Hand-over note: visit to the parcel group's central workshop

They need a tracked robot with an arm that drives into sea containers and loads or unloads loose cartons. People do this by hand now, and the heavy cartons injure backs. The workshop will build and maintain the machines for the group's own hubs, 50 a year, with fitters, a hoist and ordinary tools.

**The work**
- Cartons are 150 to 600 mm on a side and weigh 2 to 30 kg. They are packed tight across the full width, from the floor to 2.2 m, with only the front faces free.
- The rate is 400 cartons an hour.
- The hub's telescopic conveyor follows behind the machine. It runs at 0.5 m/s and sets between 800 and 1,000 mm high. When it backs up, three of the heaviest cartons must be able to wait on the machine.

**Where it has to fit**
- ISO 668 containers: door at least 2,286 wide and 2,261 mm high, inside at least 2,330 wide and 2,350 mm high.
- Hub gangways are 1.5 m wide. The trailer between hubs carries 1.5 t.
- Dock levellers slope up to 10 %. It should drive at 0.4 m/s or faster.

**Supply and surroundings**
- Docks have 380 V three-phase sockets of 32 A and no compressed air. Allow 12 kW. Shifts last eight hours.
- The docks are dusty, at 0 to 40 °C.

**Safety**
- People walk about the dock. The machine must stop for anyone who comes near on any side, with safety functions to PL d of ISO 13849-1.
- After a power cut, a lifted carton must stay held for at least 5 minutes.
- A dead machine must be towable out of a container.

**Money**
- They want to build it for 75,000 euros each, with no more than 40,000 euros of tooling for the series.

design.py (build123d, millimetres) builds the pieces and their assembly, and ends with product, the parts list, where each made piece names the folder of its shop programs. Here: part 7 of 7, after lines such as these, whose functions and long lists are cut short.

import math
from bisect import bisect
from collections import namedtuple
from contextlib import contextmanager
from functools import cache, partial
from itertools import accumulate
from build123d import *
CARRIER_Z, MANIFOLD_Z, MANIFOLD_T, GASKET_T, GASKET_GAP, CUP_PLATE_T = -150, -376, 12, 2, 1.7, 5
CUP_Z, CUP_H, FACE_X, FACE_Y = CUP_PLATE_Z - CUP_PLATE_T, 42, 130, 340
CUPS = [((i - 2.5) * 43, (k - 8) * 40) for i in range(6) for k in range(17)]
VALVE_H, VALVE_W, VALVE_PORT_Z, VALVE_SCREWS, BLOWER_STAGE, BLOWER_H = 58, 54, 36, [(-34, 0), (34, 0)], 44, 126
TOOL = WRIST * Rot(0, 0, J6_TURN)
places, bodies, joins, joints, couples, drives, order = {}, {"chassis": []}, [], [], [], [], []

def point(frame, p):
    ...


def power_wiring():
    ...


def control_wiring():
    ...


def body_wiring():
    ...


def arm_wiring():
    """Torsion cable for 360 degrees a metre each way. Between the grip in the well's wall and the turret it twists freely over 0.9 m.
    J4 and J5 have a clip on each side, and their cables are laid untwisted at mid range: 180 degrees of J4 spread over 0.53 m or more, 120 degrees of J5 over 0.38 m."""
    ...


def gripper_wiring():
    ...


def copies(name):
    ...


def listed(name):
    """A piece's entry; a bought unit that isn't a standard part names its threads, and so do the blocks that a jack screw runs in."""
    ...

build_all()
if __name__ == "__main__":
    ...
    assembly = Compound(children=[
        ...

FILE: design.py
        *copies("Front corner"),  # Front corner
        *copies("Front ledge"),  # Front ledge
        *copies("Corner light"),  # Corner light
        *copies("Corner lens"),  # Corner lens
        *copies("Cable clip"),  # Cable clip
        *copies("Cap screw M8x12"),  # Cap screw M8x12
        *copies("Remote control"),  # Remote control
        *copies("Holding magnet"),  # Holding magnet
        *copies("Turret"),  # Turret
        *copies("J1 lip seal"),  # J1 lip seal
        *copies("Grease nipple"),  # Grease nipple
        *copies("Clip post"),  # Clip post
        *copies("J1 reducer case"),  # J1 reducer case
        *copies("J1 reducer output"),  # J1 reducer output
        *copies("J1 reducer input"),  # J1 reducer input
        *copies("J1 O-ring"),  # J1 O-ring
        *copies("J1 wheel"),  # J1 wheel
        *copies("J1 stop ring"),  # J1 stop ring
        *copies("Cap screw M10x45"),  # Cap screw M10x45
        *copies("Drain plug"),  # Drain plug
        *copies("Arm base"),  # Arm base
        *copies("Stop buffer"),  # Stop buffer
        *copies("Cap screw M16x35"),  # Cap screw M16x35
        *copies("Cap screw M12x45"),  # Cap screw M12x45
        *copies("J1 motor O-ring"),  # J1 motor O-ring
        *copies("J1 motor stator"),  # J1 motor stator
        *copies("J1 motor rotor"),  # J1 motor rotor
        *copies("J1 motor brake"),  # J1 motor brake
        *copies("J1 motor encoder"),  # J1 motor encoder
        *copies("J1 pinion"),  # J1 pinion
        *copies("Set screw M5x5"),  # Set screw M5x5
        *copies("J2 lip seal"),  # J2 lip seal
        *copies("J2 reducer case"),  # J2 reducer case
        *copies("J2 reducer output"),  # J2 reducer output
        *copies("J2 reducer input"),  # J2 reducer input
        *copies("J2 O-ring"),  # J2 O-ring
        *copies("J2 stop ring"),  # J2 stop ring
        *copies("J2 motor stator"),  # J2 motor stator
        *copies("J2 motor rotor"),  # J2 motor rotor
        *copies("J2 motor brake"),  # J2 motor brake
        *copies("J2 motor encoder"),  # J2 motor encoder
        *copies("Cap screw M12x35"),  # Cap screw M12x35
        *copies("Bearer front"),  # Bearer front
        *copies("Bearer"),  # Bearer
        *copies("Bearer tie"),  # Bearer tie
        *copies("Inner rail"),  # Inner rail
        *copies("Outer rail"),  # Outer rail
        *copies("Gearmotor plate"),  # Gearmotor plate
        *copies("Gearmotor roof"),  # Gearmotor roof
        *copies("Take up block"),  # Take up block
        *copies("Bearing stud"),  # Bearing stud
        *copies("Bearer plug"),  # Bearer plug
        *copies("Drum tube"),  # Drum tube
        *copies("Head drum end"),  # Head drum end
        *copies("Idle drum end"),  # Idle drum end
        *copies("Flange bearing housing"),  # Flange bearing housing
        *copies("Flange bearing insert"),  # Flange bearing insert
        *copies("Nut M10"),  # Nut M10
        *copies("Bearing cap"),  # Bearing cap
        *copies("Drum key"),  # Drum key
        *copies("Belt gearmotor"),  # Belt gearmotor
        *copies("Belt gearmotor shaft"),  # Belt gearmotor shaft
        *copies("Drum pulley"),  # Drum pulley
        *copies("Drum belt"),  # Drum belt
        *copies("Slider bed"),  # Slider bed
        *copies("Take up plate"),  # Take up plate
        *copies("Nip guard"),  # Nip guard
        *copies("Button screw M8x25"),  # Button screw M8x25
        *copies("Nut M8"),  # Nut M8
        *copies("Hex screw M8x70"),  # Hex screw M8x70
        *copies("Tail drum end"),  # Tail drum end
        *copies("Tail axle"),  # Tail axle
        *copies("Distance tube"),  # Distance tube
        *copies("Tail spacer"),  # Tail spacer
        *copies("Belt guard"),  # Belt guard
        *copies("Guard front"),  # Guard front
        *copies("Guard end"),  # Guard end
        *copies("Conveyor belt"),  # Conveyor belt
        *copies("Lower arm"),  # Lower arm
        *copies("Core plug"),  # Core plug
        *copies("Harness grommet"),  # Harness grommet
        *copies("Hub O-ring"),  # Hub O-ring
        *copies("Shoulder clamp ring"),  # Shoulder clamp ring
        *copies("Mast foot"),  # Mast foot
        *copies("Mast"),  # Mast
        *copies("Mast plate"),  # Mast plate
        *copies("Hex screw M8x25"),  # Hex screw M8x25
        *copies("Sensor hub"),  # Sensor hub
        *copies("Cap screw M5x12"),  # Cap screw M5x12
        *copies("Stereo bracket"),  # Stereo bracket
        *copies("Stereo camera"),  # Stereo camera
        *copies("Button screw M4x10"),  # Button screw M4x10
        *copies("Button screw M8x30"),  # Button screw M8x30
        *copies("Shroud"),  # Shroud
        *copies("Shroud wall"),  # Shroud wall
        *copies("Shroud spacer"),  # Shroud spacer
        *copies("Shroud band"),  # Shroud band
        *copies("Button screw M5x25"),  # Button screw M5x25
        *copies("Shroud skirt"),  # Shroud skirt
        *copies("Tapping screw 4.2x16"),  # Tapping screw 4.2x16
        *copies("Depth camera"),  # Depth camera
        *copies("Grommet"),  # Grommet
        *copies("Mast cap"),  # Mast cap
        *copies("Camera head"),  # Camera head
        *copies("Side camera"),  # Side camera
        *copies("Camera module"),  # Camera module
        *copies("Fill light"),  # Fill light
        *copies("Cap screw M4x10"),  # Cap screw M4x10
        *copies("Mast gusset"),  # Mast gusset
        *copies("Dish bracket"),  # Dish bracket
        *copies("Cap screw M5x35"),  # Cap screw M5x35
        *copies("Dish"),  # Dish
        *copies("Aerial"),  # Aerial
        *copies("Dish face"),  # Dish face
        *copies("Elbow housing"),  # Elbow housing
        *copies("J3 lip seal"),  # J3 lip seal
        *copies("J3 reducer case"),  # J3 reducer case
        *copies("J3 reducer output"),  # J3 reducer output
        *copies("J3 reducer input"),  # J3 reducer input
        *copies("J3 O-ring"),  # J3 O-ring
        *copies("J3 stop ring"),  # J3 stop ring
        *copies("Cap screw M8x40"),  # Cap screw M8x40
        *copies("J3 motor stator"),  # J3 motor stator
        *copies("J3 motor rotor"),  # J3 motor rotor
        *copies("J3 motor brake"),  # J3 motor brake
        *copies("J3 motor encoder"),  # J3 motor encoder
        *copies("J3 motor cap"),  # J3 motor cap
        *copies("Cable horn"),  # Cable horn
        *copies("Tapping screw 4.2x32"),  # Tapping screw 4.2x32
        *copies("Elbow clamp ring"),  # Elbow clamp ring
        *copies("Shoulder cap"),  # Shoulder cap
        *copies("Elbow cap"),  # Elbow cap
        *copies("J4 reducer case"),  # J4 reducer case
        *copies("J4 reducer output"),  # J4 reducer output
        *copies("Cap screw M6x20"),  # Cap screw M6x20
        *copies("Wrist motor stator"),  # Wrist motor stator
        *copies("Wrist motor rotor"),  # Wrist motor rotor
        *copies("Wrist motor brake"),  # Wrist motor brake
        *copies("Wrist motor encoder"),  # Wrist motor encoder
        *copies("J4 reducer input"),  # J4 reducer input
        *copies("Cap screw M5x16"),  # Cap screw M5x16
        *copies("J4 motor cover"),  # J4 motor cover
        *copies("J4 end plate"),  # J4 end plate
        *copies("Button screw M4x12"),  # Button screw M4x12
        *copies("Motor plug"),  # Motor plug
        *copies("Junction box"),  # Junction box
        *copies("Forearm"),  # Forearm
        *copies("Cap screw M8x120"),  # Cap screw M8x120
        *copies("Hood cover"),  # Hood cover
        *copies("Elbow clip post"),  # Elbow clip post
        *copies("Bundle clip"),  # Bundle clip
        *copies("J5 motor plate"),  # J5 motor plate
        *copies("Cap screw M5x14"),  # Cap screw M5x14
        *copies("Cap screw M6x16"),  # Cap screw M6x16
        *copies("Gauge cover"),  # Gauge cover
        *copies("Wrist body"),  # Wrist body
        *copies("J6 reducer case"),  # J6 reducer case
        *copies("J6 reducer output"),  # J6 reducer output
        *copies("J6 reducer input"),  # J6 reducer input
        *copies("J6 motor stator"),  # J6 motor stator
        *copies("J6 motor rotor"),  # J6 motor rotor
        *copies("J6 motor brake"),  # J6 motor brake
        *copies("J6 motor encoder"),  # J6 motor encoder
        *copies("J6 motor key"),  # J6 motor key
        *copies("Cap screw M4x12"),  # Cap screw M4x12
        *copies("Cable tube"),  # Cable tube
        *copies("Cap screw M4x20"),  # Cap screw M4x20
        *copies("J5 reducer case"),  # J5 reducer case
        *copies("J5 reducer output"),  # J5 reducer output
        *copies("J5 reducer input"),  # J5 reducer input
        *copies("J5 sleeve"),  # J5 sleeve
        *copies("Twin clip"),  # Twin clip
        *copies("Button screw M4x6"),  # Button screw M4x6
        *copies("Cap screw M5x20"),  # Cap screw M5x20
        *copies("J5 motor pulley"),  # J5 motor pulley
        *copies("J5 input pulley"),  # J5 input pulley
        *copies("Cap screw M4x16"),  # Cap screw M4x16
        *copies("J5 belt"),  # J5 belt
        *copies("Cable duct"),  # Cable duct
        *copies("Motor cable clip"),  # Motor cable clip
        *copies("Forearm cap"),  # Forearm cap
        *copies("Wrist cover"),  # Wrist cover
        *copies("Forearm cover"),  # Forearm cover
        *copies("Tool flange"),  # Tool flange
        *copies("Slip ring housing"),  # Slip ring housing
        *copies("Slip ring shaft"),  # Slip ring shaft
        *copies("Slip ring O-ring"),  # Slip ring O-ring
        *copies("Coupling head"),  # Coupling head
        *copies("Socket plug"),  # Socket plug
        *copies("Wrist cap"),  # Wrist cap
        *copies("Manifold"),  # Manifold
        *copies("Stiffener"),  # Stiffener
        *copies("Zone valve"),  # Zone valve
        *copies("Relief valve"),  # Relief valve
        *copies("Vacuum sensor"),  # Vacuum sensor
        *copies("Blower"),  # Blower
        *copies("Carton sensor"),  # Carton sensor
        *copies("Gripper cheek"),  # Gripper cheek
        *copies("Cable bush"),  # Cable bush
        *copies("Cover post"),  # Cover post
        *copies("Sealing washer"),  # Sealing washer
        *copies("Manifold gasket"),  # Manifold gasket
        *copies("Cup plate"),  # Cup plate
        *copies("Button screw M5x16"),  # Button screw M5x16
        *copies("Suction cup"),  # Suction cup
        *copies("Gripper carrier"),  # Gripper carrier
        *copies("Coupling socket"),  # Coupling socket
        *copies("Tool terminals"),  # Tool terminals
        *copies("Button screw M5x20"),  # Button screw M5x20
        *copies("Vent panel"),  # Vent panel
        *copies("Gripper lid"),  # Gripper lid
        *copies("Cap screw M8x70"),  # Cap screw M8x70
        *copies("Gripper cover"),  # Gripper cover
        *copies("Fan cover"),  # Fan cover
        *copies("Gripper fan"),  # Gripper fan
        *copies("Button screw M4x30"),  # Button screw M4x30
        *copies("Lid"),  # Lid
        *copies("Beacon doubler"),  # Beacon doubler
        *copies("Beacon foot"),  # Beacon foot
        *copies("Beacon pole"),  # Beacon pole
        *copies("Beacon"),  # Beacon
    ])
    product = {
        "name": "Tracked carton loading and unloading robot",
        "yearly": 50,
        "pieces": {name: listed(name) for name in places},
        "bodies": bodies,
        "joins": joins,
        "joints": joints,  # the ranges are the bare arm's; on the vehicle the controller keeps J2, J3 and J5 clear of deck, mast and forearm
        "couples": couples,
        "drives": drives,
        "tools": [{"on": "Cup plate-1", "at": point(TOOL, (0, 0, CUP_Z - CUP_H)), "payload_kg": 30}],
        "carries": [{"on": ["Slider bed-1"], "newtons": 900}],
        # 380 V three-phase, 32 A, in 6 mm2: power inlet, isolator, main breaker (overcurrent and residual current), mains filter, two safety contactors, power terminals.
        #   The drives leak more than 10 mA, so the earth is 10 mm2, in the trailing lead too. Every earth conductor has a stud of its own at each end:
        #   the incoming one on the floor, two straps of 10 mm2 to the backplate, and one strap to each panel.
        #   From the terminals: five 30 A servo drives (J1, J2, J3, both tracks), each on a 16 A breaker of its own and 2.5 mm2. Their DC links are separate:
        #   each chopper puts up to 11.5 A at 780 V by 2.5 mm2 into its own braking resistor outside the cabinet, whose cut-out stops that drive.
        #   A 10 A branch breaker feeds three 9 A drives (J4, J5, J6) and the belt inverter; a second, ahead of the contactors, feeds the two supplies.
        #   Each servo motor has one hybrid cable from its drive, with power, earth, 24 V brake and encoder cores. The arm's pass the arm connector and the bore of J1;
        #   J3 to J6 and the tool share the harness up to the junction box on the elbow.
        # 24 V, 20 A: control supply, circuit protector: arm controller, vision computer, filter fan, the drives' brake outputs, and by the arm connector the sensor hub (cameras, fill light, aerial).
        # 24 V, 10 A, kept up for 12 minutes without mains: buffer unit: safety controller (lidars, radar, radio receiver), PLC, brake relays, and by the arm connector the gripper and its fan.
        #   The cabinet's output board (2 A, on the PLC's supply and RS-485) switches beacon, light bars, corner lights and markers; one output and its sensor inputs are spare.
        #   The gripper's output board switches the three zone valves and the blowers' stand-by, and reads the three vacuum sensors and two carton sensors.
        # 48 V, 20 A, kept up for 8 minutes without mains, and left on by a stop: blower supply, blower buffer, 2.5 mm2 in the harness, 2 mm2 FEP in the tool cable,
        #   slip ring in J6 (nine rings of 2 A each way), tool terminals, three blowers of 5 A. At the relief valves' 45 kPa a cup holds 43 N.
        #   Letting go and stand-by both take a signal, so a lost signal keeps the grip; a zone without a carton stands by. The beacon sounds while a carton hangs on the buffers.
        # Three stop buttons, seven lidars, the radar, the radio receiver and the release switch go in two channels to the safety controller. It has the 30 A drives brake by safe stop 1,
        #   with a heavy carton J1 at 1.5 rad/s2, and J2 and J3 at 0.3 g at the carton. The arm controller brakes J4 to J6 as gently.
        #   The belt gets safe torque off at once, J4 to J6 get it 1 s later, and the contactors drop with them.
        #   The lidars on the sills and the rear panel, and the radar in front, watch the wedges between the corner lidars' fields.
        #   A stop holds until it is reset on the remote control, which counts only while every field is clear, so from outside the arm's reach.
        #   With its mode key turned and its enabling switch held, the remote control jogs arm and tracks at 250 mm/s at most, also with someone in a field.
        #   The drives' safe limits brake J1 to J3 short of their buffers. The lidars' scans and the range sensor go by the PLC to the vision computer.
        # Each of the eight brakes has a relay and a lead of its own. The safety controller enables the relays only with both contactors open, and closes no contactor while one is pulled.
        #   A brake button frees one axis of the arm while it is held; its drive shorts the motor, so a link sinks slowly.
        #   The release switch bars driving, and frees the tracks only while the enabling switch is held and no stop button is pressed.
        "cables": [*power_wiring(), *control_wiring(), *body_wiring(), *arm_wiring(), *gripper_wiring()],
        "order": order,
        "rolls": {"along": [-1, 0, 0], "wheels": [["left track", "Sprocket-1"], ["right track", "Sprocket-2"]], "driven_by": "left track"},
        "show": [{"move": {"left track": 90, "right track": 90, "J1": 10, "J2": -45, "J3": 25, "J4": -20, "J5": 108, "J6": 20}, "seconds": 1.8},
                 {"move": {"J1": 13, "J2": -22, "J3": -11, "J4": -16, "J5": 121, "J6": 14}, "seconds": 0.9},
                 {"move": {"J1": -40, "J2": 5, "J3": -20, "J4": 7, "J5": 11, "J6": -55}, "seconds": 1.6},
                 {"move": {"J2": 4.5, "J3": -29, "J5": 20.5}, "seconds": 0.5},
                 {"move": {"J1": 0, "J2": 0, "J3": 0, "J4": 0, "J5": 0, "J6": 0, "belt": -1000}, "seconds": 1.5}],
        "spec": {"grams": 1300000, "size": [None, 1280, None], "volts": 380, "watts": 12000,
                 "flows": [{"of": "air", "bar": 0.45, "in": point(TOOL, (*CUPS[42], CUP_Z - 20)), "out": point(TOOL, (50, 0, MANIFOLD_Z + VALVE_H + 30)), "bore": 4}]},
    }
